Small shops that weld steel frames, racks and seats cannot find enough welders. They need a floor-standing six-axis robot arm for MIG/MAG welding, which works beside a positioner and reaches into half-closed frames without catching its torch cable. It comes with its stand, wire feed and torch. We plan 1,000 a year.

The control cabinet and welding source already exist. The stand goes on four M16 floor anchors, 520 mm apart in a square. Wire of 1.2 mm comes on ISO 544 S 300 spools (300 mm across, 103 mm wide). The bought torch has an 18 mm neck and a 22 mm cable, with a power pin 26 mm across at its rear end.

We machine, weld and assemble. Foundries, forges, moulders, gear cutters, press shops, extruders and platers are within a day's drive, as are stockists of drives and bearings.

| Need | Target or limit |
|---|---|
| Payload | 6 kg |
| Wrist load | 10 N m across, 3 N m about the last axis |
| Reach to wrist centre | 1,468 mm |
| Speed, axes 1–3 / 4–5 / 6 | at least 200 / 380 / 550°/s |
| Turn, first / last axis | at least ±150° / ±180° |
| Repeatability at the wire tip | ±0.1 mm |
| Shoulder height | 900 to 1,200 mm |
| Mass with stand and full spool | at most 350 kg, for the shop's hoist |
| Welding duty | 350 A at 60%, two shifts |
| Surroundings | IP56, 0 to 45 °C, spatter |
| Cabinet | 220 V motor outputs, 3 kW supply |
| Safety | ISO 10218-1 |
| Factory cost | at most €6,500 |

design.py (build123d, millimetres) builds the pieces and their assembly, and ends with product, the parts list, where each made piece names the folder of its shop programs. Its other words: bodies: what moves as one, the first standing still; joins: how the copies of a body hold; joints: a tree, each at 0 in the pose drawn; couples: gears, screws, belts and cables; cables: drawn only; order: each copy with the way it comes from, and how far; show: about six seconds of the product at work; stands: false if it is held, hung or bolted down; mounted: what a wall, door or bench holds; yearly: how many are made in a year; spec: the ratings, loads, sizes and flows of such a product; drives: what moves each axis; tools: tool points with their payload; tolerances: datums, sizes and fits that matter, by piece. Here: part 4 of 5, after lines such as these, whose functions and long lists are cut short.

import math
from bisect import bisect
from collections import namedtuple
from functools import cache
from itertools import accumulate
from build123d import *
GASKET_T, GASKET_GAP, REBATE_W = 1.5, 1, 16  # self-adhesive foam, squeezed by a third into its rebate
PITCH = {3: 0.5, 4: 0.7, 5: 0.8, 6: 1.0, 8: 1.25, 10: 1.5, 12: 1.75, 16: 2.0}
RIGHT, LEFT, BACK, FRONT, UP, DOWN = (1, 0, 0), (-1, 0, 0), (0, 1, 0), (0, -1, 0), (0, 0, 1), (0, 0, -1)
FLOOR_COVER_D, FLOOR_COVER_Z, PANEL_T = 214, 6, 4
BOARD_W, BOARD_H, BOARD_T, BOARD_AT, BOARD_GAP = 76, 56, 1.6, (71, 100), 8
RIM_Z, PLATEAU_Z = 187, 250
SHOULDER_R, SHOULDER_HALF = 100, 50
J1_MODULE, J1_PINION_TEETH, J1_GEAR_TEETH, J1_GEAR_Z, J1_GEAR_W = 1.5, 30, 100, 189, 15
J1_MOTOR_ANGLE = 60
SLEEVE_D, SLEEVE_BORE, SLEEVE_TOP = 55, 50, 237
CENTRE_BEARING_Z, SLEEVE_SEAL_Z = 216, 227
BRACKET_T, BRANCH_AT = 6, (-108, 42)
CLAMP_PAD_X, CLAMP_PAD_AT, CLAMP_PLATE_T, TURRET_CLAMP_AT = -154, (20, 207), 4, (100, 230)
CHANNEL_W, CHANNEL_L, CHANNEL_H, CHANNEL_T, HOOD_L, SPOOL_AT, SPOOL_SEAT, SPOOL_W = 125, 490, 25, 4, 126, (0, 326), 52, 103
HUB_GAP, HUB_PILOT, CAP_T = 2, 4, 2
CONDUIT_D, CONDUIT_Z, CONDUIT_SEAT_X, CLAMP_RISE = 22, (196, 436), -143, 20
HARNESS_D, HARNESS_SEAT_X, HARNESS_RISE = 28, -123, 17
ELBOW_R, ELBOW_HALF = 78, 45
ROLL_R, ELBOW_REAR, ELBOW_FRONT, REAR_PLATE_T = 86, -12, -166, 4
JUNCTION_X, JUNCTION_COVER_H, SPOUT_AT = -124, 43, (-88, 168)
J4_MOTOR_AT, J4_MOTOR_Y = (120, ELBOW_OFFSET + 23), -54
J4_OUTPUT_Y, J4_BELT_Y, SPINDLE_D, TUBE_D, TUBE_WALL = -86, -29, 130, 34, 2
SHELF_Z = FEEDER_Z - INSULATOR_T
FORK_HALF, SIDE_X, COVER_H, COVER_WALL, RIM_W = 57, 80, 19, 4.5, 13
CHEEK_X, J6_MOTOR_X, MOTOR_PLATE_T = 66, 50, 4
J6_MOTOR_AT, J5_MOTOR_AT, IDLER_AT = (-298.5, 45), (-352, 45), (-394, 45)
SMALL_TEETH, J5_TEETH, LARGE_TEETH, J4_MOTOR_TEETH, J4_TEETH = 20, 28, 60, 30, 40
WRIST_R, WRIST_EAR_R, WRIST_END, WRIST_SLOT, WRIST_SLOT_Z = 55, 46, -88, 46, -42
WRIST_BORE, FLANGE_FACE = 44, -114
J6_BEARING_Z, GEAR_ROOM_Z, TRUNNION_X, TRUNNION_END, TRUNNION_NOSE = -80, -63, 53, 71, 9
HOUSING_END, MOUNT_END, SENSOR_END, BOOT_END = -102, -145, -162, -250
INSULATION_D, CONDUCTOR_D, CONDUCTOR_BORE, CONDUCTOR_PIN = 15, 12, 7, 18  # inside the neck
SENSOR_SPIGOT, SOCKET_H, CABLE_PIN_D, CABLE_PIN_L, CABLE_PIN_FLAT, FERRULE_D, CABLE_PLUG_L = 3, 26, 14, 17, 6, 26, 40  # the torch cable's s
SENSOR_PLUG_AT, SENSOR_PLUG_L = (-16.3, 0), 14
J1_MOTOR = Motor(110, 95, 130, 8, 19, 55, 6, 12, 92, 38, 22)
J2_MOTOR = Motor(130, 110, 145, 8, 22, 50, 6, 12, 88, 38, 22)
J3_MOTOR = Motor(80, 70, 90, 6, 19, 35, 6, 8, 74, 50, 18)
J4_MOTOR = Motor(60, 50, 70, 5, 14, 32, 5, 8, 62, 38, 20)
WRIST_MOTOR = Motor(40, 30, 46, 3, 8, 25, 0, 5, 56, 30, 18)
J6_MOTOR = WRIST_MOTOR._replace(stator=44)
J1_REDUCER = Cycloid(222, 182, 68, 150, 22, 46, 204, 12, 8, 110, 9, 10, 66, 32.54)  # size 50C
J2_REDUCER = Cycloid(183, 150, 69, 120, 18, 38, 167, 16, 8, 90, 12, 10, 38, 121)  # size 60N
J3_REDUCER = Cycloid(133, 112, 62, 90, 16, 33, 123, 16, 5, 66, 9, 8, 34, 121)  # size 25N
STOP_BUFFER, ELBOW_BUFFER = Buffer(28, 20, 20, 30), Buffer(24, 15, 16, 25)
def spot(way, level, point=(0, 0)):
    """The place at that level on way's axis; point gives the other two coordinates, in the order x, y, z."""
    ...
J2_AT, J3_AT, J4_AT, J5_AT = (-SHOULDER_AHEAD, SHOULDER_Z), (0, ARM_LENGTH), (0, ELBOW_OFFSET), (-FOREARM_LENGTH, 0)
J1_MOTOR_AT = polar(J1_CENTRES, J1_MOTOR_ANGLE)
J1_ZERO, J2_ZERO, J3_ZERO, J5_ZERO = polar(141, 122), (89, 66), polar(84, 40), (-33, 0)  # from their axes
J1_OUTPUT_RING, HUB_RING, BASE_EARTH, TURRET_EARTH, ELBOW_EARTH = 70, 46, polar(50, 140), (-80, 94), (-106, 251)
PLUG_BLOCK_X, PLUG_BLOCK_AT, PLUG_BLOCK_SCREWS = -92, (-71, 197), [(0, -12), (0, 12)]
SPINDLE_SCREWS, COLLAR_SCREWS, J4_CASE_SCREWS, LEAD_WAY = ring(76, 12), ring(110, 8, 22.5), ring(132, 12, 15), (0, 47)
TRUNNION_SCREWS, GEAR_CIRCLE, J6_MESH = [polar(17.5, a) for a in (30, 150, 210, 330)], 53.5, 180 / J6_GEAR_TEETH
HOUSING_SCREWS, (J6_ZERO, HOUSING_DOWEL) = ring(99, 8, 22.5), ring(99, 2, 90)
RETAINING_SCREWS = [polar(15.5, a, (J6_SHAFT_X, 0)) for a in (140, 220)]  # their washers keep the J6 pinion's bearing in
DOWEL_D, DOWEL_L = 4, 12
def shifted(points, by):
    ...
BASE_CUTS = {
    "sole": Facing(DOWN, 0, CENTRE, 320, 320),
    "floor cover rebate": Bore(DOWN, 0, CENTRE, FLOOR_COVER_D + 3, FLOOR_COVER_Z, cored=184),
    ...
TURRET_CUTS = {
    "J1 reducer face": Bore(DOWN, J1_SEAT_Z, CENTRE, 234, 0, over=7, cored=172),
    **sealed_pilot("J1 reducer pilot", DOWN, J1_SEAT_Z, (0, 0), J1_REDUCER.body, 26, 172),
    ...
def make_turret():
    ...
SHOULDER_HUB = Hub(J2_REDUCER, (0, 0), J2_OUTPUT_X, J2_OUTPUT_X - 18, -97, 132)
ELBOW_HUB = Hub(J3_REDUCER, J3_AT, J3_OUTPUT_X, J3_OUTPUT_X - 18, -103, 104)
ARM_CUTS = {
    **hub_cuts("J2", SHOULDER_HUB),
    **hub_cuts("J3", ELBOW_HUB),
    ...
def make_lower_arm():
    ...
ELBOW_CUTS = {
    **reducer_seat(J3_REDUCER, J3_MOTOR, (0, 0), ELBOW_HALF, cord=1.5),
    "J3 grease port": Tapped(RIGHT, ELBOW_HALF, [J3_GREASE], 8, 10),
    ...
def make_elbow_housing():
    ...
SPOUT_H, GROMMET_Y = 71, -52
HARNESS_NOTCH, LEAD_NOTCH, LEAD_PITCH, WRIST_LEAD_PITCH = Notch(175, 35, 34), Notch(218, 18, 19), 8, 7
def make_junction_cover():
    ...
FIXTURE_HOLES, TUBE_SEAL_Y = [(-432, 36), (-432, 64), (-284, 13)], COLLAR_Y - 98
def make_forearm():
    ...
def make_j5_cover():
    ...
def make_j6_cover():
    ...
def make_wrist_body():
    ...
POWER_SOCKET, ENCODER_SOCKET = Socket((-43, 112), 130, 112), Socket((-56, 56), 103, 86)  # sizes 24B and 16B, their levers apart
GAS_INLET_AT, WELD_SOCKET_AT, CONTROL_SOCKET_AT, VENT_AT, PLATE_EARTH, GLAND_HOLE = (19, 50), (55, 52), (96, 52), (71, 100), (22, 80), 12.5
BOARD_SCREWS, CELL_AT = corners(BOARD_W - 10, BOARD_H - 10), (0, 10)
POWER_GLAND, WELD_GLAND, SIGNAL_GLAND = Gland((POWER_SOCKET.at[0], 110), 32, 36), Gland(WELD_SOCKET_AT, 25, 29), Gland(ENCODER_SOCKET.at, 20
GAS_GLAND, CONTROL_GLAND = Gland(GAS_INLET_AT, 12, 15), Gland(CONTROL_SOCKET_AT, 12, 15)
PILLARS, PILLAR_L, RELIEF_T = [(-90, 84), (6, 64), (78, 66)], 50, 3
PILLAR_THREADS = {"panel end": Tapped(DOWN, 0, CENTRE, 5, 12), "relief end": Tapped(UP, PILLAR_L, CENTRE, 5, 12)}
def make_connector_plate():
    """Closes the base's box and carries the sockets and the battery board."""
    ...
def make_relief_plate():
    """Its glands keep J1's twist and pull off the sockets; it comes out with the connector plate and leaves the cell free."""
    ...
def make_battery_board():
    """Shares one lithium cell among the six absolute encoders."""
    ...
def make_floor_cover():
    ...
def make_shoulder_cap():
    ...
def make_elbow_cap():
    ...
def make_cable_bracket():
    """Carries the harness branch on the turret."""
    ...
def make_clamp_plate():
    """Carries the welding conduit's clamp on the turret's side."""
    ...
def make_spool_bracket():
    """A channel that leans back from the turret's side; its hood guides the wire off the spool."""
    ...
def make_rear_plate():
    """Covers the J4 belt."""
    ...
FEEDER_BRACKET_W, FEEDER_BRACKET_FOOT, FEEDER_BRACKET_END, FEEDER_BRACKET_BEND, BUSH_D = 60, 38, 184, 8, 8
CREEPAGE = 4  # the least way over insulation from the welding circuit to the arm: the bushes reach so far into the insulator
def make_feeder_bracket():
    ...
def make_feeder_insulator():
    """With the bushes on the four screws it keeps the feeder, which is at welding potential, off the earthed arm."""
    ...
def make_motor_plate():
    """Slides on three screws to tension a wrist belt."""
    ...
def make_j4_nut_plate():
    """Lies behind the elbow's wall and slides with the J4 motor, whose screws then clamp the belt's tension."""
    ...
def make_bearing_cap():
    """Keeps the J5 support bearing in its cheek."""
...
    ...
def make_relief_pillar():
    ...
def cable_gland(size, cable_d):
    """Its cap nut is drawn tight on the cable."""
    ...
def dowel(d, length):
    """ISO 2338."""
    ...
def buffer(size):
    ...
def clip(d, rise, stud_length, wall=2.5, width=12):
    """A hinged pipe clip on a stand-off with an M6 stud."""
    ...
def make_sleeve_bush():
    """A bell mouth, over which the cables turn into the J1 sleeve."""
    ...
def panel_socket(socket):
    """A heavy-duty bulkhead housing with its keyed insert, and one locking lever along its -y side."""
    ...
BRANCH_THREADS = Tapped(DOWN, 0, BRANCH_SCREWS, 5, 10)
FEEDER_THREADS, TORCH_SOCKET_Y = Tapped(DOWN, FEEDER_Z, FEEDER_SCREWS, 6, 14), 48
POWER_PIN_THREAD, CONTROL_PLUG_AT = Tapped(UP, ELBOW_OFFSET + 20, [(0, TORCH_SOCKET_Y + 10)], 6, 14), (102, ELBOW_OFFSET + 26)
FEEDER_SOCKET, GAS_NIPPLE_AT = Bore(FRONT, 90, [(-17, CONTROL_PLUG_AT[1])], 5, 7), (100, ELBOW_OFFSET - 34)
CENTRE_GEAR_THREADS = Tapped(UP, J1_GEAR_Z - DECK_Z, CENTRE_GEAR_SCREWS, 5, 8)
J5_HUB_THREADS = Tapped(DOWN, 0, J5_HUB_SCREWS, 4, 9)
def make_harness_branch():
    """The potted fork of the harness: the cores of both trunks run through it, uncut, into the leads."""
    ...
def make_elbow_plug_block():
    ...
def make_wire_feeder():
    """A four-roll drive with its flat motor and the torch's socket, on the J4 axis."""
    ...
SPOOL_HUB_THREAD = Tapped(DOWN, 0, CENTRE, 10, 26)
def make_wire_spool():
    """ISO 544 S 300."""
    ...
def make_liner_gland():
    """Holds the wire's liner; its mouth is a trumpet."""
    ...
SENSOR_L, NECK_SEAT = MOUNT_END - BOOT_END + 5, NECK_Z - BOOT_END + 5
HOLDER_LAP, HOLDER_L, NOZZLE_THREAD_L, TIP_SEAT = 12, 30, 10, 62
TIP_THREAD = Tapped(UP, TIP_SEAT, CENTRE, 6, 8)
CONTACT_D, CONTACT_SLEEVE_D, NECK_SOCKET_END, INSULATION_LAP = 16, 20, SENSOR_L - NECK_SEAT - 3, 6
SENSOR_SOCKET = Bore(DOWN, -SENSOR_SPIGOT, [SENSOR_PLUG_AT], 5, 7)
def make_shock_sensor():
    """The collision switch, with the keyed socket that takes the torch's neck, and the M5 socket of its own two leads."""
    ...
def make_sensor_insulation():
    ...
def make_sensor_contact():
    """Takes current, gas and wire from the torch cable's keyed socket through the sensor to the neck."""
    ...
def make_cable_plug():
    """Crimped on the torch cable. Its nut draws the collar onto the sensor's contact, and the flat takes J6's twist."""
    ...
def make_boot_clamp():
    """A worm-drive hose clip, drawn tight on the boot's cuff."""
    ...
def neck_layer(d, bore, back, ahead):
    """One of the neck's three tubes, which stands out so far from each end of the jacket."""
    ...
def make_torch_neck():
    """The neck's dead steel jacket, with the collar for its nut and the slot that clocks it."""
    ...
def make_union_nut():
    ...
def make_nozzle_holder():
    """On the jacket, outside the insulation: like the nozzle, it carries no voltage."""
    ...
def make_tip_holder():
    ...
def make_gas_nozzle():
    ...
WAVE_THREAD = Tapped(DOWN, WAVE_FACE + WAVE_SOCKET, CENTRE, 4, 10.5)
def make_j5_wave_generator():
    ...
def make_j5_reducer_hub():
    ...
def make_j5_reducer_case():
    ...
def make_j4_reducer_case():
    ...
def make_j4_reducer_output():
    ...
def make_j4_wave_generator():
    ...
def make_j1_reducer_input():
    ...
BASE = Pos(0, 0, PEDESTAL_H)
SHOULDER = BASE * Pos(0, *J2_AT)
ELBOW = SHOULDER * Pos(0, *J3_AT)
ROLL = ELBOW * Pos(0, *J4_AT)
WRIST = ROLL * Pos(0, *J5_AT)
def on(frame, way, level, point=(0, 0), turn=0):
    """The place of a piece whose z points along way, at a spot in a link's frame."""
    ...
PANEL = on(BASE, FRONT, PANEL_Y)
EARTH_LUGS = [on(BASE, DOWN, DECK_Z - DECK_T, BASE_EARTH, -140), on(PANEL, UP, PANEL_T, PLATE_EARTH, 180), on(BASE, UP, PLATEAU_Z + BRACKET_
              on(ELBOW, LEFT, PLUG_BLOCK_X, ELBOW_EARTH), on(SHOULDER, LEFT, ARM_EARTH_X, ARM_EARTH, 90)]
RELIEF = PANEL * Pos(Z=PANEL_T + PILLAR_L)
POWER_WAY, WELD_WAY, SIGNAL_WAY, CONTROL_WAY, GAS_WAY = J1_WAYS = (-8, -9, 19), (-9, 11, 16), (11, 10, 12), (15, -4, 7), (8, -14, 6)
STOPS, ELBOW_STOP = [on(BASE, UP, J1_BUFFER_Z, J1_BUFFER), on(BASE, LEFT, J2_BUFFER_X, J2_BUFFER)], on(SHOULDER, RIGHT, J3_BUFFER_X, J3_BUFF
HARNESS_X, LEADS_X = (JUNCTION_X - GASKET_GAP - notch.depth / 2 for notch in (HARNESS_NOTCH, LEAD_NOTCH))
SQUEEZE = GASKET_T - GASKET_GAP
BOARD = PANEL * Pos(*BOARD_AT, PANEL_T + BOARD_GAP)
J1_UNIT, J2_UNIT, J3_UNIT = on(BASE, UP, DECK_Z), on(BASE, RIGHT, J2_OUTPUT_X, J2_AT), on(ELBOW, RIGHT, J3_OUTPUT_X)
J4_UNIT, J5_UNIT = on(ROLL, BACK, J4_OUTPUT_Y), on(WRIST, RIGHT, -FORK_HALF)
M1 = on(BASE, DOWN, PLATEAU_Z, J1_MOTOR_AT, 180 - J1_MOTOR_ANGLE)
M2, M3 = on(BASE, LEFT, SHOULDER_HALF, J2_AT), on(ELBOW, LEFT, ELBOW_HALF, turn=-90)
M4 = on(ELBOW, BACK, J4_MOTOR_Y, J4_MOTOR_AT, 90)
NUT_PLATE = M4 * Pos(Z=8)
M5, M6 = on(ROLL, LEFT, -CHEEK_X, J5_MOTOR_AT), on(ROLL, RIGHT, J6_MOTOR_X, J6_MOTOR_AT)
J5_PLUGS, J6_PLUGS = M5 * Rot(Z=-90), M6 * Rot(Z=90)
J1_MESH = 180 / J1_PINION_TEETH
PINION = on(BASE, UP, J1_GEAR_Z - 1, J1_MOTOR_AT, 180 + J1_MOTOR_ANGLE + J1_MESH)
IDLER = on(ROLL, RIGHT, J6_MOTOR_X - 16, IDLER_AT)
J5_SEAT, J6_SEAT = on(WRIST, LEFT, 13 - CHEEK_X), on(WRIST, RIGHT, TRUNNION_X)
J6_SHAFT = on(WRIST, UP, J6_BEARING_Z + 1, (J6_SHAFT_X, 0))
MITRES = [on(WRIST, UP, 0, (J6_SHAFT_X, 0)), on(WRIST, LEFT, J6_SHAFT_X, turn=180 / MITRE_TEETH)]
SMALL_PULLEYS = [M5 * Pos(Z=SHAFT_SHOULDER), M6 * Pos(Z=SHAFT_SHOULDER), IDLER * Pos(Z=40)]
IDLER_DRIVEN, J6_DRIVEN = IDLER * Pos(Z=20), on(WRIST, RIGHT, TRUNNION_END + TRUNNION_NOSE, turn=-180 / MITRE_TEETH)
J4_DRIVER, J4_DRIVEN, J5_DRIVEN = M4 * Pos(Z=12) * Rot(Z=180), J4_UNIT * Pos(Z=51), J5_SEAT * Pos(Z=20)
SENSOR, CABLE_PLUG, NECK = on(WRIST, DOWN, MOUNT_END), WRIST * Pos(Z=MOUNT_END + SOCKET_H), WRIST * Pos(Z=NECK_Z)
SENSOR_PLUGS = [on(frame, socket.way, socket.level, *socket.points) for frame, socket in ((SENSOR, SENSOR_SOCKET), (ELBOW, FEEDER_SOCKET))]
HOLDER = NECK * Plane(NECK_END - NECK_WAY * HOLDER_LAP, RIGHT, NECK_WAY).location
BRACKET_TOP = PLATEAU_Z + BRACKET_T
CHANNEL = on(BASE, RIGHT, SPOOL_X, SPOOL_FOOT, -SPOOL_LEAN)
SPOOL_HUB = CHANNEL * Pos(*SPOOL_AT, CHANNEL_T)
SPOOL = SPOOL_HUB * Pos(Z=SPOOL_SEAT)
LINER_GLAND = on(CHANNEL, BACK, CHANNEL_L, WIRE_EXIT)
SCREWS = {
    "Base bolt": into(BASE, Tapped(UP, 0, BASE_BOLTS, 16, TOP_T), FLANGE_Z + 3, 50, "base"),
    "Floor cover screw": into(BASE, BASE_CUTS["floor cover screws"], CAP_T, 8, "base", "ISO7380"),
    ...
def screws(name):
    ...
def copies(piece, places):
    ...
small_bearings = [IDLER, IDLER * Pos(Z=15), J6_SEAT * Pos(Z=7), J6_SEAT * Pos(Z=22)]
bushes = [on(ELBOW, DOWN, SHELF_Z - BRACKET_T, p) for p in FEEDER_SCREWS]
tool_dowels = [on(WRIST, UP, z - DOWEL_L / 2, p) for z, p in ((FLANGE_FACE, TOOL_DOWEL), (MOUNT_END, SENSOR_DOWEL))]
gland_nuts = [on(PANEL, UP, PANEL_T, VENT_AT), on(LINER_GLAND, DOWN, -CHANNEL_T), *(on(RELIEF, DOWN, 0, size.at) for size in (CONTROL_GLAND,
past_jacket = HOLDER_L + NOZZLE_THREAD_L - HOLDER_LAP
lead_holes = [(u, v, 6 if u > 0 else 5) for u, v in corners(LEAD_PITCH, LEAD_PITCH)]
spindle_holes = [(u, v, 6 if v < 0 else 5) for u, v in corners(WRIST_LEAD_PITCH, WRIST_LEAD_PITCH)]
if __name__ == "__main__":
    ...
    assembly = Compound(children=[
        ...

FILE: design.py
        on(BASE, DOWN, FLOOR_COVER_Z) * make_floor_cover(),  # Floor cover-1
        on(PANEL, UP, PANEL_T - GASKET_GAP) * make_connector_gasket(),  # Connector gasket-1
        *copies(make_earth_lug(), EARTH_LUGS),  # Earth lug
        on(PANEL, DOWN, 0, VENT_AT) * stack((12, -10, 0), (17, 0, 7)),  # Vent plug-1
        LINER_GLAND * make_liner_gland(),  # Liner gland-1
        *copies(nut(12, 17, 5), gland_nuts),  # Gland nut
        on(BASE, UP, PLATEAU_Z - 5) * grommet(Circle(SLEEVE_D / 2 + 2), J1_WAYS, 12),  # Sleeve grommet-1
        on(BASE, DOWN, SLEEVE_Z) * make_sleeve_bush(),  # Sleeve bush-1
        BASE * o_ring(BASE_CUTS["sleeve gland"], SLEEVE_D + 1),  # Sleeve O ring-1
        BASE * o_ring(BASE_CUTS["output gland"], J1_OUTPUT_RING),  # J1 output O ring-1
        BASE * o_ring(TURRET_CUTS["J1 reducer pilot gland"], J1_REDUCER.body),  # J1 case O ring-1
        BASE * o_ring(TURRET_CUTS["J1 motor pilot gland"], J1_MOTOR.pilot),  # J1 motor O ring-1
        BASE * o_ring(TURRET_CUTS["reducer pilot gland"], J2_REDUCER.body),  # J2 case O ring-1
        BASE * o_ring(TURRET_CUTS["motor pilot gland"], J2_MOTOR.pilot),  # J2 motor O ring-1
        SHOULDER * o_ring(ARM_CUTS["J2 gland"], HUB_RING),  # J2 output O ring-1
        SHOULDER * o_ring(ARM_CUTS["J3 gland"], HUB_RING),  # J3 output O ring-1
        ELBOW * o_ring(ELBOW_CUTS["reducer pilot gland"], J3_REDUCER.body, 1.5),  # J3 case O ring-1
        ELBOW * o_ring(ELBOW_CUTS["motor pilot gland"], J3_MOTOR.pilot),  # J3 motor O ring-1
        PANEL * make_connector_plate(),  # Connector plate-1
        on(PANEL, DOWN, 0, POWER_SOCKET.at) * panel_socket(POWER_SOCKET),  # Power socket-1
        on(PANEL, DOWN, 0, ENCODER_SOCKET.at, 180) * panel_socket(ENCODER_SOCKET),  # Encoder socket-1
        on(PANEL, DOWN, 0, WELD_SOCKET_AT) * stack((20, -18, 0), (34, 0, 24)),  # Welding socket-1
        on(PANEL, UP, PANEL_T, WELD_SOCKET_AT) * nut(20, 27, 6),  # Welding socket nut-1
        on(PANEL, DOWN, 0, CONTROL_SOCKET_AT) * stack((16, -14, 0), (22, 0, 3), (18, 0, 14)),  # Control socket-1
        on(PANEL, UP, PANEL_T, CONTROL_SOCKET_AT) * nut(16, 20, 4),  # Control socket nut-1
        on(PANEL, DOWN, 0, GAS_INLET_AT) * stack((12, -16, 0), (18, 0, 20)),  # Gas inlet-1
        on(PANEL, UP, PANEL_T, GAS_INLET_AT) * nut(12, 17, 5),  # Gas inlet nut-1
        *copies(stack((4.2, 0, PANEL_T + BOARD_GAP), bore=3), [on(PANEL, UP, 0, p) for p in shifted(BOARD_SCREWS, BOARD_AT)]),  # Board stand off
        BOARD * make_battery_board(),  # Battery board-1
        *copies(make_relief_pillar(), [on(PANEL, UP, PANEL_T, p) for p in PILLARS]),  # Relief pillar
        RELIEF * make_relief_plate(),  # Relief plate-1
        on(RELIEF, UP, RELIEF_T, POWER_GLAND.at) * cable_gland(POWER_GLAND, POWER_WAY[2]),  # Power gland-1
        on(RELIEF, DOWN, 0, POWER_GLAND.at) * nut(POWER_GLAND.d, POWER_GLAND.flats, 5),  # Power gland nut-1
        on(RELIEF, UP, RELIEF_T, WELD_GLAND.at) * cable_gland(WELD_GLAND, WELD_WAY[2]),  # Welding gland-1
        on(RELIEF, DOWN, 0, WELD_GLAND.at) * nut(WELD_GLAND.d, WELD_GLAND.flats, 5),  # Welding gland nut-1
        on(RELIEF, UP, RELIEF_T, SIGNAL_GLAND.at) * cable_gland(SIGNAL_GLAND, SIGNAL_WAY[2]),  # Signal gland-1
        on(RELIEF, DOWN, 0, SIGNAL_GLAND.at) * nut(SIGNAL_GLAND.d, SIGNAL_GLAND.flats, 5),  # Signal gland nut-1
        on(RELIEF, UP, RELIEF_T, CONTROL_GLAND.at) * cable_gland(CONTROL_GLAND, CONTROL_WAY[2]),  # Control gland-1
        on(RELIEF, UP, RELIEF_T, GAS_GLAND.at) * cable_gland(GAS_GLAND, GAS_WAY[2]),  # Hose gland-1
        on(BASE, UP, SLEEVE_Z) * make_cable_sleeve(),  # Cable sleeve-1
        *copies(dowel(STOP_BUFFER.pin, STOP_BUFFER.sunk + STOP_BUFFER.height), [stop * Pos(Z=-STOP_BUFFER.sunk) for stop in STOPS]),  # Stop pin
        *copies(buffer(STOP_BUFFER), STOPS),  # Stop buffer
        J1_UNIT * cycloid_output(J1_REDUCER),  # J1 reducer output-1
        J1_UNIT * cycloid_case(J1_REDUCER),  # J1 reducer case-1
        J1_UNIT * make_j1_reducer_input(),  # J1 reducer input-1
        J1_UNIT * Pos(Z=6) * oil_seal(J1_REDUCER.output, J1_REDUCER.output + 16),  # J1 oil seal-1
        on(BASE, UP, J1_GEAR_Z, turn=J1_MOTOR_ANGLE) * make_centre_gear(),  # Centre gear-1
        on(BASE, UP, CENTRE_BEARING_Z) * inner_ring("6813"),  # Centre bearing inner-1
        on(BASE, UP, CENTRE_BEARING_Z) * outer_ring("6813"),  # Centre bearing outer-1
        BASE * make_turret(),  # Turret-1
        on(BASE, UP, SLEEVE_SEAL_Z) * oil_seal(SLEEVE_D, 68),  # Sleeve oil seal-1
        PINION * make_j1_pinion(),  # J1 pinion-1
        PINION * Pos(Z=-PINION_RIM) * make_pinion_washer(),  # Pinion washer-1
        on(BASE, UP, PLATEAU_Z, J1_MOTOR_AT, 180 + J1_MOTOR_ANGLE) * make_j1_guard(),  # J1 guard-1
        on(BASE, UP, PLATEAU_Z) * make_cable_bracket(),  # Cable bracket-1
        on(BASE, UP, BRACKET_TOP, BRANCH_AT) * make_harness_branch(),  # Harness branch-1
        on(BASE, RIGHT, CLAMP_PAD_X - CLAMP_PLATE_T) * make_clamp_plate(),  # Clamp plate-1
        on(BASE, LEFT, CLAMP_PAD_X - CLAMP_PLATE_T, TURRET_CLAMP_AT, 90) * clip(CONDUIT_D, CLAMP_RISE, 10, 8, 26),  # Turret clamp-1
        *copies(clip(CONDUIT_D, CLAMP_RISE, 10), [on(SHOULDER, LEFT, CONDUIT_SEAT_X, (0, z)) for z in CONDUIT_Z]),  # Conduit clamp
        *copies(clip(HARNESS_D, HARNESS_RISE, 8), [on(SHOULDER, RIGHT, HARNESS_SEAT_X, (0, z)) for z in CONDUIT_Z]),  # Harness clamp
        on(BASE, RIGHT, CLAMP_PAD_X, TURRET_CLAMP_AT) * nut(6, 10, 3),  # Clamp nut-1
        CHANNEL * make_spool_bracket(),  # Spool bracket-1
        SPOOL_HUB * stack((108, 0, SPOOL_SEAT), (50, 0, SPOOL_SEAT + SPOOL_W + 16), cuts={"screw": SPOOL_HUB_THREAD}),  # Spool hub-1
        SPOOL * make_wire_spool(),  # Wire spool-1
        SPOOL * stack((176, 5, SPOOL_W - 5), bore=168),  # Welding wire-1
        SPOOL * Pos(Z=SPOOL_W) * stack((80, 0, 6), (66, 0, 16), bore=50),  # Spool nut-1
        J2_UNIT * cycloid_case(J2_REDUCER),  # J2 reducer case-1
        J2_UNIT * cycloid_output(J2_REDUCER),  # J2 reducer output-1
        J2_UNIT * cycloid_input(J2_REDUCER, J2_MOTOR, SHOULDER_HALF),  # J2 reducer input-1
        J2_UNIT * Pos(Z=6) * oil_seal(J2_REDUCER.output, J2_REDUCER.output + 16),  # J2 oil seal-1
        on(BASE, RIGHT, SHOULDER_HALF, J2_AT) * make_j2_guard(),  # J2 guard-1
        SHOULDER * make_lower_arm(),  # Lower arm-1
        on(SHOULDER, LEFT, SHOULDER_HUB.cap_x) * make_shoulder_cap(),  # Shoulder cap-1
        on(ELBOW, LEFT, ELBOW_HUB.cap_x) * make_elbow_cap(),  # Elbow cap-1
        ELBOW_STOP * Pos(Z=-ELBOW_BUFFER.sunk) * dowel(ELBOW_BUFFER.pin, ELBOW_BUFFER.sunk + ELBOW_BUFFER.height),  # Elbow stop pin-1
        ELBOW_STOP * buffer(ELBOW_BUFFER),  # Elbow buffer-1
        J3_UNIT * cycloid_case(J3_REDUCER),  # J3 reducer case-1
        J3_UNIT * cycloid_output(J3_REDUCER),  # J3 reducer output-1
        J3_UNIT * Rot(Z=90) * cycloid_input(J3_REDUCER, J3_MOTOR, ELBOW_HALF),  # J3 reducer input-1
        J3_UNIT * Pos(Z=6) * oil_seal(J3_REDUCER.output, J3_REDUCER.output + 16),  # J3 oil seal-1
        ELBOW * make_elbow_housing(),  # Elbow housing-1
        on(ELBOW, RIGHT, JUNCTION_X - GASKET_GAP) * make_junction_gasket(),  # Junction gasket-1
        ELBOW * make_junction_cover(),  # Junction cover-1
        on(ELBOW, FRONT, GROMMET_Y, (HARNESS_X, HARNESS_NOTCH.z)) * notch_grommet(HARNESS_NOTCH, [(0, 0, HARNESS_D)]),  # Harness grommet-1
        on(ELBOW, FRONT, GROMMET_Y, (LEADS_X, LEAD_NOTCH.z)) * notch_grommet(LEAD_NOTCH, lead_holes),  # Lead grommet-1
        on(ELBOW, LEFT, PLUG_BLOCK_X, PLUG_BLOCK_AT) * make_elbow_plug_block(),  # Elbow plug block-1
        on(ELBOW, FRONT, ELBOW_REAR + GASKET_GAP) * make_rear_gasket(),  # Rear gasket-1
        on(ELBOW, FRONT, ELBOW_REAR + REAR_PLATE_T) * make_rear_plate(),  # Rear plate-1
        on(ROLL, BACK, ELBOW_REAR + REAR_PLATE_T) * make_v_ring(),  # Rear lip seal-1
        NUT_PLATE * make_j4_nut_plate(),  # J4 nut plate-1
        ELBOW * make_feeder_bracket(),  # Feeder bracket-1
        on(ELBOW, UP, SHELF_Z) * make_feeder_insulator(),  # Feeder insulator-1
        *copies(stack((BUSH_D, -BRACKET_T - CREEPAGE, 0), (16, 0, 2), bore=6.2), bushes),  # Feeder bush
        *copies(stack((12, 0, 1.6), bore=6.4), [bush * Pos(Z=2) for bush in bushes]),  # Feeder washer
        ELBOW * make_wire_feeder(),  # Wire feeder-1
        on(ROLL, FRONT, TORCH_SOCKET_Y) * stack((16, -20, 0), (FERRULE_D, 0, 30), bore=CONDUCTOR_BORE),  # Power pin-1
        J4_UNIT * make_j4_reducer_case(),  # J4 reducer case-1
        J4_UNIT * make_j4_reducer_output(),  # J4 reducer output-1
        J4_UNIT * make_j4_wave_generator(),  # J4 wave generator-1
        J4_DRIVEN * make_j4_pulley(),  # J4 pulley-1
        J4_DRIVER * flanged_pulley(5, J4_MOTOR_TEETH, J4_MOTOR.shaft, 12, J4_MOTOR.key),  # J4 motor pulley-1
        on(ELBOW, FRONT, J4_BELT_Y) * belt(5, (J4_AT, J4_TEETH), (J4_MOTOR_AT, J4_MOTOR_TEETH)),  # J4 belt-1
        on(ROLL, BACK, ELBOW_FRONT + 1) * oil_seal(SPINDLE_D, SPINDLE_D + 20, 10),  # J4 oil seal-1
        on(ROLL, FRONT, J4_OUTPUT_Y + 4) * make_j4_spindle(),  # J4 spindle-1
        on(ROLL, FRONT, TUBE_Y) * make_guide_tube(),  # Guide tube-1
        ROLL * make_forearm(),  # Forearm-1
        on(ROLL, FRONT, TUBE_SEAL_Y) * stack((TUBE_D + 5, 1, 29), bore=TUBE_D - 1),  # Tube seal-1
        on(ROLL, FRONT, ELBOW_FRONT + 7, LEAD_WAY) * grommet(Circle(10.75), spindle_holes, 12),  # Spindle grommet-1
        *copies(make_cover_gasket(), [on(ROLL, RIGHT, x) for x in (-SIDE_X - GASKET_GAP, SIDE_X - SQUEEZE)]),  # Cover gasket
        ROLL * make_j5_cover(),  # J5 cover-1
        ROLL * make_j6_cover(),  # J6 cover-1
        *copies(make_motor_plate(), [M5, M6]),  # Motor plate
        *copies(flanged_pulley(3, SMALL_TEETH, 8, 10), SMALL_PULLEYS),  # Small pulley
        IDLER_DRIVEN * make_large_pulley(),  # Large pulley-1
        J6_DRIVEN * make_j6_pulley(),  # J6 pulley-1
        J5_DRIVEN * flanged_pulley(3, J5_TEETH, J5_SHAFT_D, 10),  # J5 pulley-1
        on(ROLL, RIGHT, -CHEEK_X - 19) * belt(3, (J5_MOTOR_AT, SMALL_TEETH), (J5_AT, J5_TEETH)),  # J5 belt-1
        on(ROLL, RIGHT, J6_MOTOR_X + 19) * belt(3, (J6_MOTOR_AT, SMALL_TEETH), (IDLER_AT, LARGE_TEETH)),  # J6 first belt-1
        on(ROLL, RIGHT, TRUNNION_END + 15) * belt(3, (IDLER_AT, SMALL_TEETH), (J5_AT, LARGE_TEETH)),  # J6 second belt-1
        IDLER * make_idler_seat(),  # Idler seat-1
        IDLER * Pos(Z=-2) * make_idler_shaft(),  # Idler shaft-1
        *copies(inner_ring("688"), small_bearings),  # Small bearing inner
        *copies(outer_ring("688"), small_bearings),  # Small bearing outer
        *copies(make_bearing_spacer(), [IDLER * Pos(Z=5), J6_SEAT * Pos(Z=12)]),  # Bearing spacer

        J5_SEAT * make_j5_bearing_seat(),  # J5 bearing seat-1
        on(J5_UNIT, DOWN, WAVE_FACE + J5_SPIGOT_L) * make_j5_input_shaft(),  # J5 input shaft-1
        J5_SEAT * Pos(Z=14) * inner_ring("6900"),  # J5 input bearing inner-1
        J5_SEAT * Pos(Z=14) * outer_ring("6900"),  # J5 input bearing outer-1
        J5_UNIT * make_j5_reducer_hub(),  # J5 reducer hub-1
        J5_UNIT * make_j5_reducer_case(),  # J5 reducer case-1
        J5_UNIT * make_j5_wave_generator(),  # J5 wave generator-1
        J5_UNIT * Pos(Z=2) * oil_seal(54, 61, 4),  # J5 oil seal-1
        WRIST * make_wrist_body(),  # Wrist body-1
        on(WRIST, UP, GEAR_ROOM_Z) * oil_seal(40, 47, 4),  # Wrist oil seal-1
        *copies(stack((9, 0, 0.8), bore=4.3), [on(WRIST, DOWN, GEAR_ROOM_Z, p) for p in RETAINING_SCREWS]),  # Retaining washer
        J6_SEAT * make_trunnion(),  # Trunnion-1
        on(WRIST, LEFT, CHEEK_X) * inner_ring("6809"),  # Support bearing inner-1
        on(WRIST, LEFT, CHEEK_X) * outer_ring("6809"),  # Support bearing outer-1
        on(WRIST, RIGHT, CHEEK_X) * make_bearing_cap(),  # Bearing cap-1
        on(WRIST, RIGHT, CHEEK_X + CAP_T, J5_ZERO) * make_zeroing_plug(),  # Zeroing plug-1
        J6_DRIVEN * Pos(Z=-32) * make_j6_input_shaft(),  # J6 input shaft-1
        *copies(make_mitre_gear(), MITRES),  # Mitre gear
        *copies(stack((10.5, 0, MITRE_SHIM), bore=8.05), [mitre * Pos(Z=MITRE_BACK) for mitre in MITRES]),  # Mitre shim
        J6_SHAFT * make_j6_pinion_shaft(),  # J6 pinion shaft-1
        J6_SHAFT * Pos(Z=22) * make_pinion_spacer(),  # Pinion spacer-1
        J6_SHAFT * Pos(Z=16) * inner_ring("6901"),  # Lower pinion bearing inner-1
        J6_SHAFT * Pos(Z=16) * outer_ring("6901"),  # Lower pinion bearing outer-1
        J6_SHAFT * Pos(Z=52) * inner_ring("608"),  # Upper pinion bearing inner-1
        J6_SHAFT * Pos(Z=52) * outer_ring("608"),  # Upper pinion bearing outer-1
        on(WRIST, UP, J6_BEARING_Z, turn=J6_MESH) * make_j6_ring_gear(),  # J6 ring gear-1
        on(WRIST, DOWN, J6_BEARING_Z) * inner_ring("RA6008"),  # J6 bearing inner-1
        on(WRIST, DOWN, J6_BEARING_Z) * outer_ring("RA6008"),  # J6 bearing outer-1
        on(WRIST, UP, HOUSING_END) * make_j6_bearing_housing(),  # J6 bearing housing-1
        on(WRIST, UP, HOUSING_END + 1) * oil_seal(65, 80),  # J6 oil seal-1
        on(WRIST, UP, FLANGE_FACE - 3) * make_tool_flange(),  # Tool flange-1
        on(WRIST, UP, FLANGE_FACE + 2) * make_wrist_sleeve(),  # Wrist sleeve-1
        on(WRIST, UP, MOUNT_END) * make_torch_mount(),  # Torch mount-1
        SENSOR * make_shock_sensor(),  # Shock sensor-1
        SENSOR * make_sensor_insulation(),  # Sensor insulation-1
        SENSOR * make_sensor_contact(),  # Sensor contact-1
        CABLE_PLUG * make_cable_plug(),  # Torch cable plug-1
        CABLE_PLUG * Pos(Z=-5) * make_union_nut(),  # Torch cable nut-1
        *copies(stack((5, -5, 0), (6.5, 0, SENSOR_PLUG_L)), SENSOR_PLUGS),  # Sensor plug
        on(WRIST, UP, WRIST_END - DOWEL_L / 2, HOUSING_DOWEL) * dowel(DOWEL_D, DOWEL_L),  # Housing dowel-1
        *copies(dowel(DOWEL_D, DOWEL_L), tool_dowels),  # Tool dowel
        on(WRIST, DOWN, BOOT_Z) * make_torch_boot(),  # Torch boot-1
        on(WRIST, UP, BOOT_Z - CUFF_L / 2, turn=150) * make_boot_clamp(),  # Boot clamp-1
        on(WRIST, DOWN, BOOT_END) * make_union_nut(),  # Neck nut-1
        NECK * make_torch_neck(),  # Torch neck-1
        NECK * neck_layer(INSULATION_D, CONDUCTOR_D, INSULATION_LAP, past_jacket),  # Neck insulation-1
        NECK * neck_layer(CONDUCTOR_D, CONDUCTOR_BORE, CONDUCTOR_PIN, past_jacket),  # Neck conductor-1
        HOLDER * make_nozzle_holder(),  # Nozzle holder-1
        HOLDER * make_tip_holder(),  # Tip holder-1
        HOLDER * Pos(Z=TIP_SEAT) * stack((6, -7, 0), (8, 0, 23), bore=1.3),  # Contact tip-1
        HOLDER * Pos(Z=HOLDER_L + NOZZLE_THREAD_L) * stack((16.8, 0, 5), bore=10),  # Nozzle insulator-1
        HOLDER * Pos(Z=HOLDER_L) * make_gas_nozzle(),  # Gas nozzle-1
        M1 * stator(J1_MOTOR),  # J1 motor stator-1
        M1 * Rot(Z=-J1_MESH) * rotor(J1_MOTOR),  # J1 motor rotor-1
        M1 * brake(J1_MOTOR),  # J1 motor brake-1
        M1 * encoder(J1_MOTOR),  # J1 motor encoder-1
        M2 * stator(J2_MOTOR),  # J2 motor stator-1
        M2 * rotor(J2_MOTOR),  # J2 motor rotor-1
        M2 * brake(J2_MOTOR),  # J2 motor brake-1
        M2 * encoder(J2_MOTOR),  # J2 motor encoder-1
        M3 * stator(J3_MOTOR),  # J3 motor stator-1
        M3 * rotor(J3_MOTOR),  # J3 motor rotor-1
        M3 * brake(J3_MOTOR),  # J3 motor brake-1
        M3 * encoder(J3_MOTOR),  # J3 motor encoder-1
        M4 * stator(J4_MOTOR),  # J4 motor stator-1
        M4 * rotor(J4_MOTOR),  # J4 motor rotor-1
        M4 * brake(J4_MOTOR),  # J4 motor brake-1
        M4 * encoder(J4_MOTOR),  # J4 motor encoder-1
        M5 * stator(WRIST_MOTOR),  # J5 motor stator-1
        M5 * rotor(WRIST_MOTOR),  # J5 motor rotor-1
        J5_PLUGS * brake(WRIST_MOTOR),  # J5 motor brake-1
        M5 * encoder(WRIST_MOTOR),  # J5 motor encoder-1
        M6 * stator(J6_MOTOR),  # J6 motor stator-1
        M6 * rotor(J6_MOTOR),  # J6 motor rotor-1
        J6_PLUGS * brake(J6_MOTOR),  # J6 motor brake-1
        M6 * encoder(J6_MOTOR),  # J6 motor encoder-1
        *screws("Base bolt"),  # Base bolt
        *screws("Floor cover screw"),  # Floor cover screw
        *screws("Sleeve screw"),  # Sleeve screw
        *screws("Connector plate screw"),  # Connector plate screw
        *screws("Socket screw"),  # Socket screw
        *screws("Pillar screw"),  # Pillar screw
        *screws("Relief plate screw"),  # Relief plate screw
        *screws("Base earth screw"),  # Base earth screw
        *screws("Plate earth screw"),  # Plate earth screw
        *screws("Board screw"),  # Board screw
        *screws("J1 output screw"),  # J1 output screw
        *screws("J1 outlet plug"),  # J1 outlet plug
        *screws("J1 case screw"),  # J1 case screw
        *screws("Centre gear screw"),  # Centre gear screw
        *screws("Pinion screw"),  # Pinion screw
        *screws("J1 motor screw"),  # J1 motor screw
        *screws("J1 guard screw"),  # J1 guard screw
        *screws("Cable bracket screw"),  # Cable bracket screw
        *screws("Clamp plate screw"),  # Clamp plate screw
        *screws("Branch screw"),  # Branch screw
        *screws("Turret earth screw"),  # Turret earth screw
        *screws("Spool bracket screw"),  # Spool bracket screw
        *screws("Spool hub screw"),  # Spool hub screw
        *screws("J1 grease plug"),  # J1 grease plug
        *screws("J2 grease plug"),  # J2 grease plug
        *screws("J2 case screw"),  # J2 case screw
        *screws("J2 motor screw"),  # J2 motor screw
        *screws("J2 guard screw"),  # J2 guard screw
        *screws("J2 input screw"),  # J2 input screw
        *screws("J2 output screw"),  # J2 output screw
        *screws("J2 outlet plug"),  # J2 outlet plug
        *screws("J3 outlet plug"),  # J3 outlet plug
        *screws("Shoulder cap screw"),  # Shoulder cap screw
        *screws("Elbow cap screw"),  # Elbow cap screw
        *screws("Arm earth screw"),  # Arm earth screw
        *screws("J3 output screw"),  # J3 output screw
        *screws("J3 case screw"),  # J3 case screw
        *screws("J3 motor screw"),  # J3 motor screw
        *screws("J3 input screw"),  # J3 input screw
        *screws("J3 grease plug"),  # J3 grease plug
        *screws("J4 case screw"),  # J4 case screw
        *screws("J4 motor screw"),  # J4 motor screw
        *screws("Rear plate screw"),  # Rear plate screw
        *screws("Plug block screw"),  # Plug block screw
        *screws("Elbow earth screw"),  # Elbow earth screw
        *screws("Junction cover screw"),  # Junction cover screw
        *screws("Feeder bracket screw"),  # Feeder bracket screw
        *screws("Feeder screw"),  # Feeder screw
        *screws("Power pin screw"),  # Power pin screw
        *screws("Spindle screw"),  # Spindle screw
        *screws("Collar screw"),  # Collar screw
        *screws("J5 motor screw"),  # J5 motor screw
        *screws("J6 motor screw"),  # J6 motor screw
        *screws("J5 plate screw"),  # J5 plate screw
        *screws("J6 plate screw"),  # J6 plate screw
        *screws("Idler seat screw"),  # Idler seat screw
        *screws("J5 hub screw"),  # J5 hub screw
        *screws("J5 input screw"),  # J5 input screw
        *screws("Bearing cap screw"),  # Bearing cap screw
        *screws("J5 cover screw"),  # J5 cover screw
        *screws("J6 cover screw"),  # J6 cover screw
        *screws("J5 case screw"),  # J5 case screw
        *screws("Trunnion screw"),  # Trunnion screw
        *screws("Retaining screw"),  # Retaining screw
        *screws("J6 grease plug"),  # J6 grease plug
        *screws("J6 housing screw"),  # J6 housing screw
        *screws("J6 mesh screw"),  # J6 mesh screw
        *screws("Ring gear screw"),  # Ring gear screw
        *screws("Tool screw"),  # Tool screw
        *screws("Sensor screw"),  # Sensor screw
        *screws("J4 motor set screw"),  # J4 motor set screw
        *screws("J4 pulley set screw"),  # J4 pulley set screw
        *screws("J5 motor set screw"),  # J5 motor set screw
        *screws("J5 pulley set screw"),  # J5 pulley set screw
        *screws("J6 motor set screw"),  # J6 motor set screw
        *screws("Idler inner set screw"),  # Idler inner set screw
        *screws("Idler outer set screw"),  # Idler outer set screw
        *screws("J6 pulley set screw"),  # J6 pulley set screw
        *screws("Lower mitre set screw"),  # Lower mitre set screw
        *screws("Upper mitre set screw"),  # Upper mitre set screw
    ])


# ================================================================ pieces

BLUE, NAVY, BLACK, STEEL = "#1c7fd6 paint", "#23479a paint", "black plastic", "zinc steel"
ALU, BAR_ALU, SHEET, GEAR_STEEL, SHAFT_STEEL = "aluminium A356", "aluminium 6061-T6", "mild steel S235", "case-hardening steel 16MnCr5", "alloy steel 42CrMo4"
O_RINGS = {"Sleeve": (SLEEVE_D + 1, 2), "J1 output": (J1_OUTPUT_RING, 2), "J1 case": (J1_REDUCER.body, 2), "J1 motor": (J1_MOTOR.pilot, 2),
           "J2 output": (HUB_RING, 2), "J2 case": (J2_REDUCER.body, 2), "J2 motor": (J2_MOTOR.pilot, 2),
           "J3 output": (HUB_RING, 2), "J3 case": (J3_REDUCER.body, 1.5), "J3 motor": (J3_MOTOR.pilot, 2)}
GLANDS = {"Power": (POWER_GLAND, 24), "Welding": (WELD_GLAND, 14), "Signal": (SIGNAL_GLAND, 9), "Control": (CONTROL_GLAND, 3), "Hose": (GAS_GLAND, 3)}  # with their grams
COUNTS = {"Pedestal wall": 2, "Anchor stud": 4, "Anchor washer": 4, "Anchor nut": 4, "Lifting eye": 4, "Board stand off": 4, "Base dowel": 2, "Base washer": 4,
          "Conduit clamp": 2, "Harness clamp": 2, "Cover gasket": 2, "Retaining washer": 2, "Feeder bush": 4, "Feeder washer": 4, "Relief pillar": 3, "Tool dowel": 2,
          **{name: len(kind.places) for name, kind in SCREWS.items()}}


def each(*names):
    """The copies of these pieces; a copy's or a group's name stands for itself."""
    return [copy for name in names for copy in ([name] if name[0] == "@" or name[-2] == "-" else [f"{name}-{k + 1}" for k in range(COUNTS.get(name, 1))])]


def made(material, finish, *names):
    return {name: {"folder": name.lower().replace(" ", "_"), "material": material, "finish": finish} for name in names}


def bought(name, grams, finish="steel", material="steel", threads=None):
    return {"bought": name, "grams": grams, "finish": finish, "material": material, **({"threads": threads} if threads else {})}


def female(holes, pitch=None):
    return [{"male": False, "d": holes.d, "pitch": pitch or PITCH[holes.d], "from": spot(holes.way, holes.level, p),
             "to": spot(holes.way, holes.level - sum(holes.way) * holes.depth, p)} for p in holes.points]


def axial(d, pitch, z0, z1, male=True):
    return [{"male": male, "d": d, "pitch": pitch, "from": (0, 0, z0), "to": (0, 0, z1)}]


def servo(joint, size, watts, brake_torque, grams, in_grease=False):
    name = f"{joint} AC servo motor 220 V {watts} W, 3000 rpm (6000 at most), with PTC thermal protector, 24 V holding brake {brake_torque} N m and 23-bit absolute encoder"
    name += ", shaft with oil seal" * in_grease
    return {f"{joint} motor stator": bought(name, 0.55 * grams, "aluminium"),
            f"{joint} motor rotor": bought(name, 0.22 * grams, threads=female(shaft_end(size)) if size.shaft > 14 else None),
            f"{joint} motor brake": bought(name, 0.19 * grams, "black paint"), f"{joint} motor encoder": bought(name, 0.04 * grams, BLACK, "PA6")}


def motor(joint, parts=("stator", "brake", "encoder")):
    return [f"{joint} motor {part}" for part in parts]


def bearing(name, kind, grams):
    return {f"{name} inner": bought(kind, 0.4 * grams), f"{name} outer": bought(kind, 0.6 * grams)}


def rings(name, k=1):
    return [f"{name} inner-{k}", f"{name} outer-{k}"]


J1_GEARING = "hollow cycloidal reducer size 50C, ratio 32.54, 490 N m, with angular-contact main bearings"
J2_GEARING = "cycloidal reducer size 60N, ratio 121, 600 N m, with angular-contact main bearings"
J3_GEARING = "cycloidal reducer size 25N, ratio 121, 245 N m, with angular-contact main bearings"
J4_GEARING = "hollow strain wave reducer size 32, ratio 50, with crossed roller bearing and sealed input bearings"
J5_GEARING = "strain wave reducer size 17, ratio 50, with crossed roller bearing and sealed input bearings"
TORCH = "robot torch neck 350 A, air-cooled, with insulated steel jacket, keyed plug end with O-rings, union nut and tip holder"
COLLISION = "torch collision sensor 24 V, normally closed, with keyed and insulated neck and cable sockets 350 A"
CABLE_END = "keyed front plug of a through-arm torch cable 350 A, with O-rings and union nut"
WIRE = "welding wire G3Si1, 1.2 mm, on a spool S 300"
RUBBER = dict(finish="black rubber", material="rubber NBR")

PIECES = {
    **made(SHEET, NAVY, "Pedestal foot", "Pedestal wall", "Pedestal top"),
    **made("cast iron", BLUE, "Base"),
    **made("ductile iron", BLUE, "Turret", "Lower arm"),
    **made(ALU, BLUE, "Elbow housing", "Junction cover", "Forearm", "J5 cover", "J6 cover", "Wrist body"),
    **made(SHEET, BLUE, "Floor cover", "Connector plate", "Shoulder cap", "Elbow cap"),
    **made("aluminium 5052-H32", BLUE, "Rear plate"),
    **made(SHEET, "black paint", "Cable bracket", "Clamp plate", "Feeder bracket", "Spool bracket"),
    **made(SHEET, STEEL, "Motor plate", "J4 nut plate", "Bearing cap", "Relief plate"),
    **made("ABS", BLACK, "J1 guard", "J2 guard"),
    **made("rubber CR", "black rubber", "Torch boot"),
    **made("phenolic laminate", "#6b4226 plastic", "Feeder insulator"),
    **made(GEAR_STEEL, "steel", "Centre gear", "J1 pinion", "J6 pinion shaft"),
    **made(SHAFT_STEEL, "steel", "J6 ring gear", "Idler shaft", "J5 input shaft", "J6 input shaft"),
    **made("steel C45", "blackened steel", "Cable sleeve", "Trunnion", "Tool flange", "Bearing spacer", "Pinion spacer", "Pinion washer"),
    **made(BAR_ALU, "aluminium", "J4 spindle", "Guide tube", "J4 pulley", "Large pulley", "J6 pulley", "Idler seat", "J5 bearing seat"),
    **made(BAR_ALU, "black paint", "J6 bearing housing", "Torch mount"),
    **made("FR4", "green plastic", "Battery board"),
    **made("acetal (POM)", BLACK, "Wrist sleeve"),
    **made("foam", "black rubber", "Floor gasket", "Connector gasket", "Junction gasket", "Rear gasket", "Cover gasket"),  # closed-cell EPDM
    **servo("J1", J1_MOTOR, 1800, 8, 6000, in_grease=True), **servo("J2", J2_MOTOR, 2000, 12, 7400, in_grease=True),
    **servo("J3", J3_MOTOR, 750, 3.2, 3100, in_grease=True), **servo("J4", J4_MOTOR, 400, 1.5, 1600),
    **servo("J5", WRIST_MOTOR, 100, 0.35, 650), **servo("J6", J6_MOTOR, 50, 0.16, 530),  # J6's brake slips at 6.8 N m, under what its gears bear
    "J1 reducer case": bought(J1_GEARING, 5800), "J1 reducer output": bought(J1_GEARING, 8000, threads=female(output_threads(J1_REDUCER))),
    "J1 reducer input": bought(J1_GEARING, 760, threads=female(CENTRE_GEAR_THREADS)), "J1 oil seal": bought(J1_GEARING, 40, **RUBBER),
    "J2 reducer case": bought(J2_GEARING, 3600), "J2 reducer output": bought(J2_GEARING, 5000, threads=female(output_threads(J2_REDUCER))),
    "J2 reducer input": bought(J2_GEARING, 300), "J2 oil seal": bought(J2_GEARING, 30, **RUBBER),
    "J3 reducer case": bought(J3_GEARING, 1400), "J3 reducer output": bought(J3_GEARING, 2200, threads=female(output_threads(J3_REDUCER))),
    "J3 reducer input": bought(J3_GEARING, 200), "J3 oil seal": bought(J3_GEARING, 25, **RUBBER),
    "J4 reducer case": bought(J4_GEARING, 1100), "J4 reducer output": bought(J4_GEARING, 1400), "J4 wave generator": bought(J4_GEARING, 600),
    "J5 reducer case": bought(J5_GEARING, 280), "J5 reducer hub": bought(J5_GEARING, 270, threads=female(J5_HUB_THREADS)),
    "J5 wave generator": bought(J5_GEARING, 55, threads=female(WAVE_THREAD)), "J5 oil seal": bought(J5_GEARING, 4, **RUBBER),
    "Sleeve oil seal": bought("oil seal 55 x 68 x 8", 16, **RUBBER), "J4 oil seal": bought("oil seal 130 x 150 x 10", 60, **RUBBER),
    "J6 oil seal": bought("oil seal 65 x 80 x 8", 22, **RUBBER),
    **bearing("Small bearing", "ball bearing 688-2RS, 8 x 16 x 5", 4), **bearing("J5 input bearing", "ball bearing 6900-2RS C3, 10 x 22 x 6", 9),
    **bearing("Upper pinion bearing", "ball bearing 608 C3, 8 x 22 x 7", 12), **bearing("Lower pinion bearing", "ball bearing 6901, 12 x 24 x 6", 11),
    **bearing("Support bearing", "ball bearing 6809-2RS, 45 x 58 x 7", 40), **bearing("J6 bearing", "crossed roller bearing RA6008, 60 x 76 x 8", 90),
    **bearing("Centre bearing", "ball bearing 6813, 65 x 85 x 10", 130),
    "Small pulley": bought("flanged timing pulley HTD 3M, 20 teeth, bore 8", 10, "aluminium", "aluminium", female(hub_thread(8))),
    "J5 pulley": bought("flanged timing pulley HTD 3M, 28 teeth, bore 10", 18, "aluminium", "aluminium", female(hub_thread(J5_SHAFT_D))),
    "J4 motor pulley": bought("flanged timing pulley HTD 5M, 30 teeth, bore 14 with keyway", 58, "aluminium", "aluminium", female(hub_thread(14))),
    "J4 belt": bought("timing belt HTD 420-5M-9", 15, **RUBBER), "J5 belt": bought("timing belt HTD 702-3M-9", 15, **RUBBER),
    "J6 first belt": bought("timing belt HTD 315-3M-9", 7, **RUBBER), "J6 second belt": bought("timing belt HTD 669-3M-9", 14, **RUBBER),
    "Mitre gear": bought("hardened mitre gear of a lapped pair, module 1, 20 teeth, bore 8", 14, threads=female(MITRE_THREAD)),
    "Mitre shim": bought("shim ring 8 x 10.5, picked from 0.3 to 0.7 in steps of 0.01 to set the mitres' backlash", 0.2),
    **{f"{name} O ring": {"bought": f"ORING {bore}x{cord}"} for name, (bore, cord) in O_RINGS.items()},
    "Retaining washer": {"bought": "ISO7089 M4"}, "Feeder washer": {"bought": "ISO7089 M6"}, "Base washer": {"bought": "ISO7089 M16"},
    "Base dowel": {"bought": "ISO2338 10x30"}, "Housing dowel": {"bought": f"ISO2338 {DOWEL_D}x{DOWEL_L}"}, "Tool dowel": {"bought": f"ISO2338 {DOWEL_D}x{DOWEL_L}"},
    **{name: {"bought": f"ISO2338 {size.pin}x{size.sunk + size.height}"} for name, size in (("Stop pin", STOP_BUFFER), ("Elbow stop pin", ELBOW_BUFFER))},
    "Feeder bush": bought("insulating shoulder bush for M6, 8 x 10", 0.8, BLACK, "PA6-GF30"),
    "Wrist oil seal": bought("oil seal G 40 x 47 x 4", 3, **RUBBER), "Rear lip seal": bought("V-ring shaft seal V-35A", 3, **RUBBER),
    "Zeroing plug": bought("push-in sealing plug for a 4 mm hole", 0.3, **RUBBER),
    "Tube seal": bought("closed-cell EPDM foam sleeve 33 x 3, cut 28 long", 2, "black rubber", "foam"),
    "Spindle grommet": bought("slit sealing insert 21.5, for four cables of 5 to 6", 3, **RUBBER),
    "Sleeve grommet": bought("slit sealing insert 59, for cables of 19, 16, 12, 7 and 6", 30, **RUBBER),
    "Sleeve bush": bought("bell-mouthed edge grommet for a 50 mm bore", 9, **RUBBER),
    "Harness grommet": bought("split cable grommet for one cable of 28", 8, **RUBBER), "Lead grommet": bought("split cable grommet for four cables of 5 to 6", 4, **RUBBER),
    "Earth lug": bought("earth ring terminal M4 for 4 mm2, with toothed washer", 2, "nickel", "copper"),
    "Vent plug": bought("membrane vent M12 x 1.5, IP67", 3, BLACK, "PA6", axial(12, 1.5, 0, -10)),
    "Liner gland": bought("wire liner bulkhead fitting M12 x 1.5 for 7 mm, with ceramic inlet trumpet and bend guard", 12, BLACK, "PA6", axial(12, 1.5, 0, -10)),
    "Gland nut": bought("lock nut M12 x 1.5", 5, "nickel", "brass", axial(12, 1.5, 0, 5, male=False)),
    **{f"{name} gland": bought(f"cable gland M{size.d} x 1.5 with clamping cage", grams, BLACK, "PA6", axial(size.d, 1.5, 0, -10)) for name, (size, grams) in GLANDS.items()},
    **{f"{name} gland nut": bought(f"lock nut M{size.d} x 1.5", size.d / 3, "nickel", "brass", axial(size.d, 1.5, 0, 5, male=False))
       for name, (size, _) in GLANDS.items() if size.d > 12},
    "Relief pillar": bought("hexagon spacer M5 x 50, tapped at both ends", 18, STEEL, threads=[t for end in PILLAR_THREADS.values() for t in female(end)]),
    "Harness clamp": bought("rubber-lined hinged cable clip 28, M6", 30, STEEL, threads=axial(6, 1, 0, -8)),
    # The anchors go on 125 into the concrete, against which their nuts draw
    "Anchor stud": bought("floor anchor M16, as far as it stands above the floor", 65, STEEL, threads=axial(16, 2, 0, 40)),
    "Anchor washer": {"bought": "ISO7089 M16"}, "Anchor nut": {"bought": "ISO4032 M16"}, "Clamp nut": {"bought": "ISO4035 M6"},
    "Board stand off": {"bought": "STANDOFF M3x12"},
    "Lifting eye": bought("lifting eye bolt DIN 580 M10", 110, STEEL, threads=axial(10, 1.5, 0, -17)),
    # The stops hold the drives' peak torque. The controller brakes before them; after a run-in at speed, sleeve and pin are renewed.
    "Stop buffer": bought("polyurethane tube 20 x 28, 95 Shore A, cut 20 long", 7, "black rubber", "TPU"),
    "Elbow buffer": bought("polyurethane tube 16 x 24, 95 Shore A, cut 15 long", 5, "black rubber", "TPU"),
    "Turret clamp": bought("hinged plastic pipe clamp 22, M6", 24, "#c9c9c4 plastic", "PA6", axial(6, 1, 0, -10)),
    "Conduit clamp": bought("hinged conduit clip 22 on a stand-off, M6", 28, STEEL, threads=axial(6, 1, 0, -10)),
    "Power socket": bought("heavy-duty connector size 24B with single lever, 46 poles, 500 V 16 A", 380, "grey paint", "aluminium"),
    "Encoder socket": bought("heavy-duty connector size 16B with single lever, 40 poles, 250 V 10 A", 280, "grey paint", "aluminium"),
    "Welding socket": bought("insulated welding panel socket 50-70, 400 A", 120, BLACK, "brass", axial(20, 1.5, 0, -18)),
    "Welding socket nut": bought("lock nut M20 x 1.5", 14, "brass", "brass", axial(20, 1.5, 0, 6, male=False)),
    "Control socket": bought("keyed round panel socket M16, 8 poles, 60 V 5 A, IP67", 25, "nickel", "brass", axial(16, 1.5, 0, -14)),
    "Control socket nut": bought("lock nut M16 x 1.5", 6, "nickel", "brass", axial(16, 1.5, 0, 4, male=False)),
    "Gas inlet": bought("bulkhead push-in union for 6 mm hose", 35, "nickel", "brass", axial(12, 1, 0, -16)),
    "Gas inlet nut": bought("lock nut M12 x 1", 5, "nickel", "brass", axial(12, 1, 0, 5, male=False)),
    "Harness branch": bought("potting box 64 x 64 x 50, filled with resin round the through-wired harness", 300, BLUE, "aluminium", female(BRANCH_THREADS)),
    "Elbow plug block": bought("harness connector block with keyed plugs, 300 V 16 A", 40, BLACK, "PA6"),
    "Wire feeder": bought("four-roll wire feeder 24 V 80 W, 1 to 18 m/min, with gas valve, torch socket, and a collision sensor socket wired to its control plug",
                          4200, "aluminium", "aluminium", female(FEEDER_THREADS) + female(POWER_PIN_THREAD) + female(FEEDER_SOCKET, 0.5)),
    "Power pin": bought("power pin of a through-arm torch cable 350 A, 26 over its ferrule", 110, "brass", "brass"),
    "Spool hub": bought("wire spool hub with friction brake", 550, BLACK, "PA6-GF30", female(SPOOL_HUB_THREAD) + axial(50, 3, 153, 171)),
    "Spool nut": bought("spool retaining nut M50 x 3", 45, BLACK, "PA6-GF30", axial(50, 3, 0, 16, male=False)),
    "Wire spool": bought(WIRE, 700, "clear", "PS"), "Welding wire": bought(WIRE, 1300, "copper"),
    "Shock sensor": bought(COLLISION, 530, "aluminium", "aluminium", axial(22, 1.5, SENSOR_L - 6.5, SENSOR_L) + female(SENSOR_SOCKET, 0.5)),
    "Sensor insulation": bought(COLLISION, 12, "#d8d2c4 plastic", "PPS-GF40"),
    "Sensor contact": bought(COLLISION, 138, "copper", "copper", axial(22, 1.5, -SOCKET_H, 8 - SOCKET_H)),
    "Torch cable plug": bought(CABLE_END, 145, "brass", "brass"), "Torch cable nut": bought(CABLE_END, 28, "brass", "brass", axial(22, 1.5, 0, 7, male=False)),
    "Sensor plug": bought("keyed round plug M5 x 0.5, 2 poles used, 60 V 1 A, IP67", 2, BLACK, "PA6", axial(5, 0.5, 0, -5)),
    "Boot clamp": bought("worm-drive hose clip DIN 3017, 70 to 90 x 12", 30, "stainless steel", "stainless steel 304"),
    "Torch neck": bought(TORCH, 155, "black paint", "stainless steel 304"), "Neck insulation": bought(TORCH, 38, "#d8d2c4 plastic", "PTFE"),
    "Neck conductor": bought(TORCH, 195, "copper", "copper"), "Neck nut": bought(TORCH, 28, "black paint", "brass", axial(22, 1.5, 0, 7, male=False)),
    "Nozzle holder": bought(TORCH, 42, "brass", "brass", axial(18, 1, HOLDER_L, HOLDER_L + NOZZLE_THREAD_L)),
    "Tip holder": bought(TORCH, 16, "copper", "copper", female(TIP_THREAD)), "Nozzle insulator": bought(TORCH, 3, "#d8d2c4 plastic", "ceramic"),
    "Gas nozzle": bought("conical gas nozzle M18 x 1, mouth 13", 58, "nickel", "copper", axial(18, 1, 0, NOZZLE_THREAD_L + 2, male=False)),
    "Contact tip": bought("contact tip M6 for 1.2 mm wire", 11, "copper", "copper", axial(6, 1, 0, -7)),
    **{name: {"bought": f"{kind.standard} M{kind.d}x{kind.length}"} for name, kind in SCREWS.items()},
}
for bright in ("Base bolt", "J6 housing screw"):
    PIECES[bright]["finish"] = STEEL

NECK_PARTS, SENSOR_PARTS, PLUG_PARTS = ([name for name, piece in PIECES.items() if piece.get("bought") == unit] for unit in (TORCH, COLLISION, CABLE_END))
LINKS = {
    "base": ["Base"],
    "turret": ["Turret", "J1 reducer case", "J1 oil seal", "Sleeve oil seal", *motor("J1"), *motor("J2"), "J1 guard", "J2 guard", "Cable bracket", "Clamp plate",
               "Harness branch", "Turret clamp", "Clamp nut", "Stop pin-2", "Stop buffer-2", "Sleeve grommet", "Centre bearing outer", "J2 reducer case", "J2 oil seal",
               "Spool bracket", "Spool hub", "Wire spool", "Welding wire", "Spool nut", "Liner gland", "Gland nut-2",
               "J1 case O ring", "J1 motor O ring", "J2 case O ring", "J2 motor O ring", "Earth lug-3"],
    "lower arm": ["Lower arm", "J2 reducer output", "J3 reducer output", "Shoulder cap", "Elbow cap", "Elbow stop pin", "Elbow buffer", "Conduit clamp",
                  "Harness clamp", "Earth lug-5", "J2 output O ring", "J3 output O ring"],
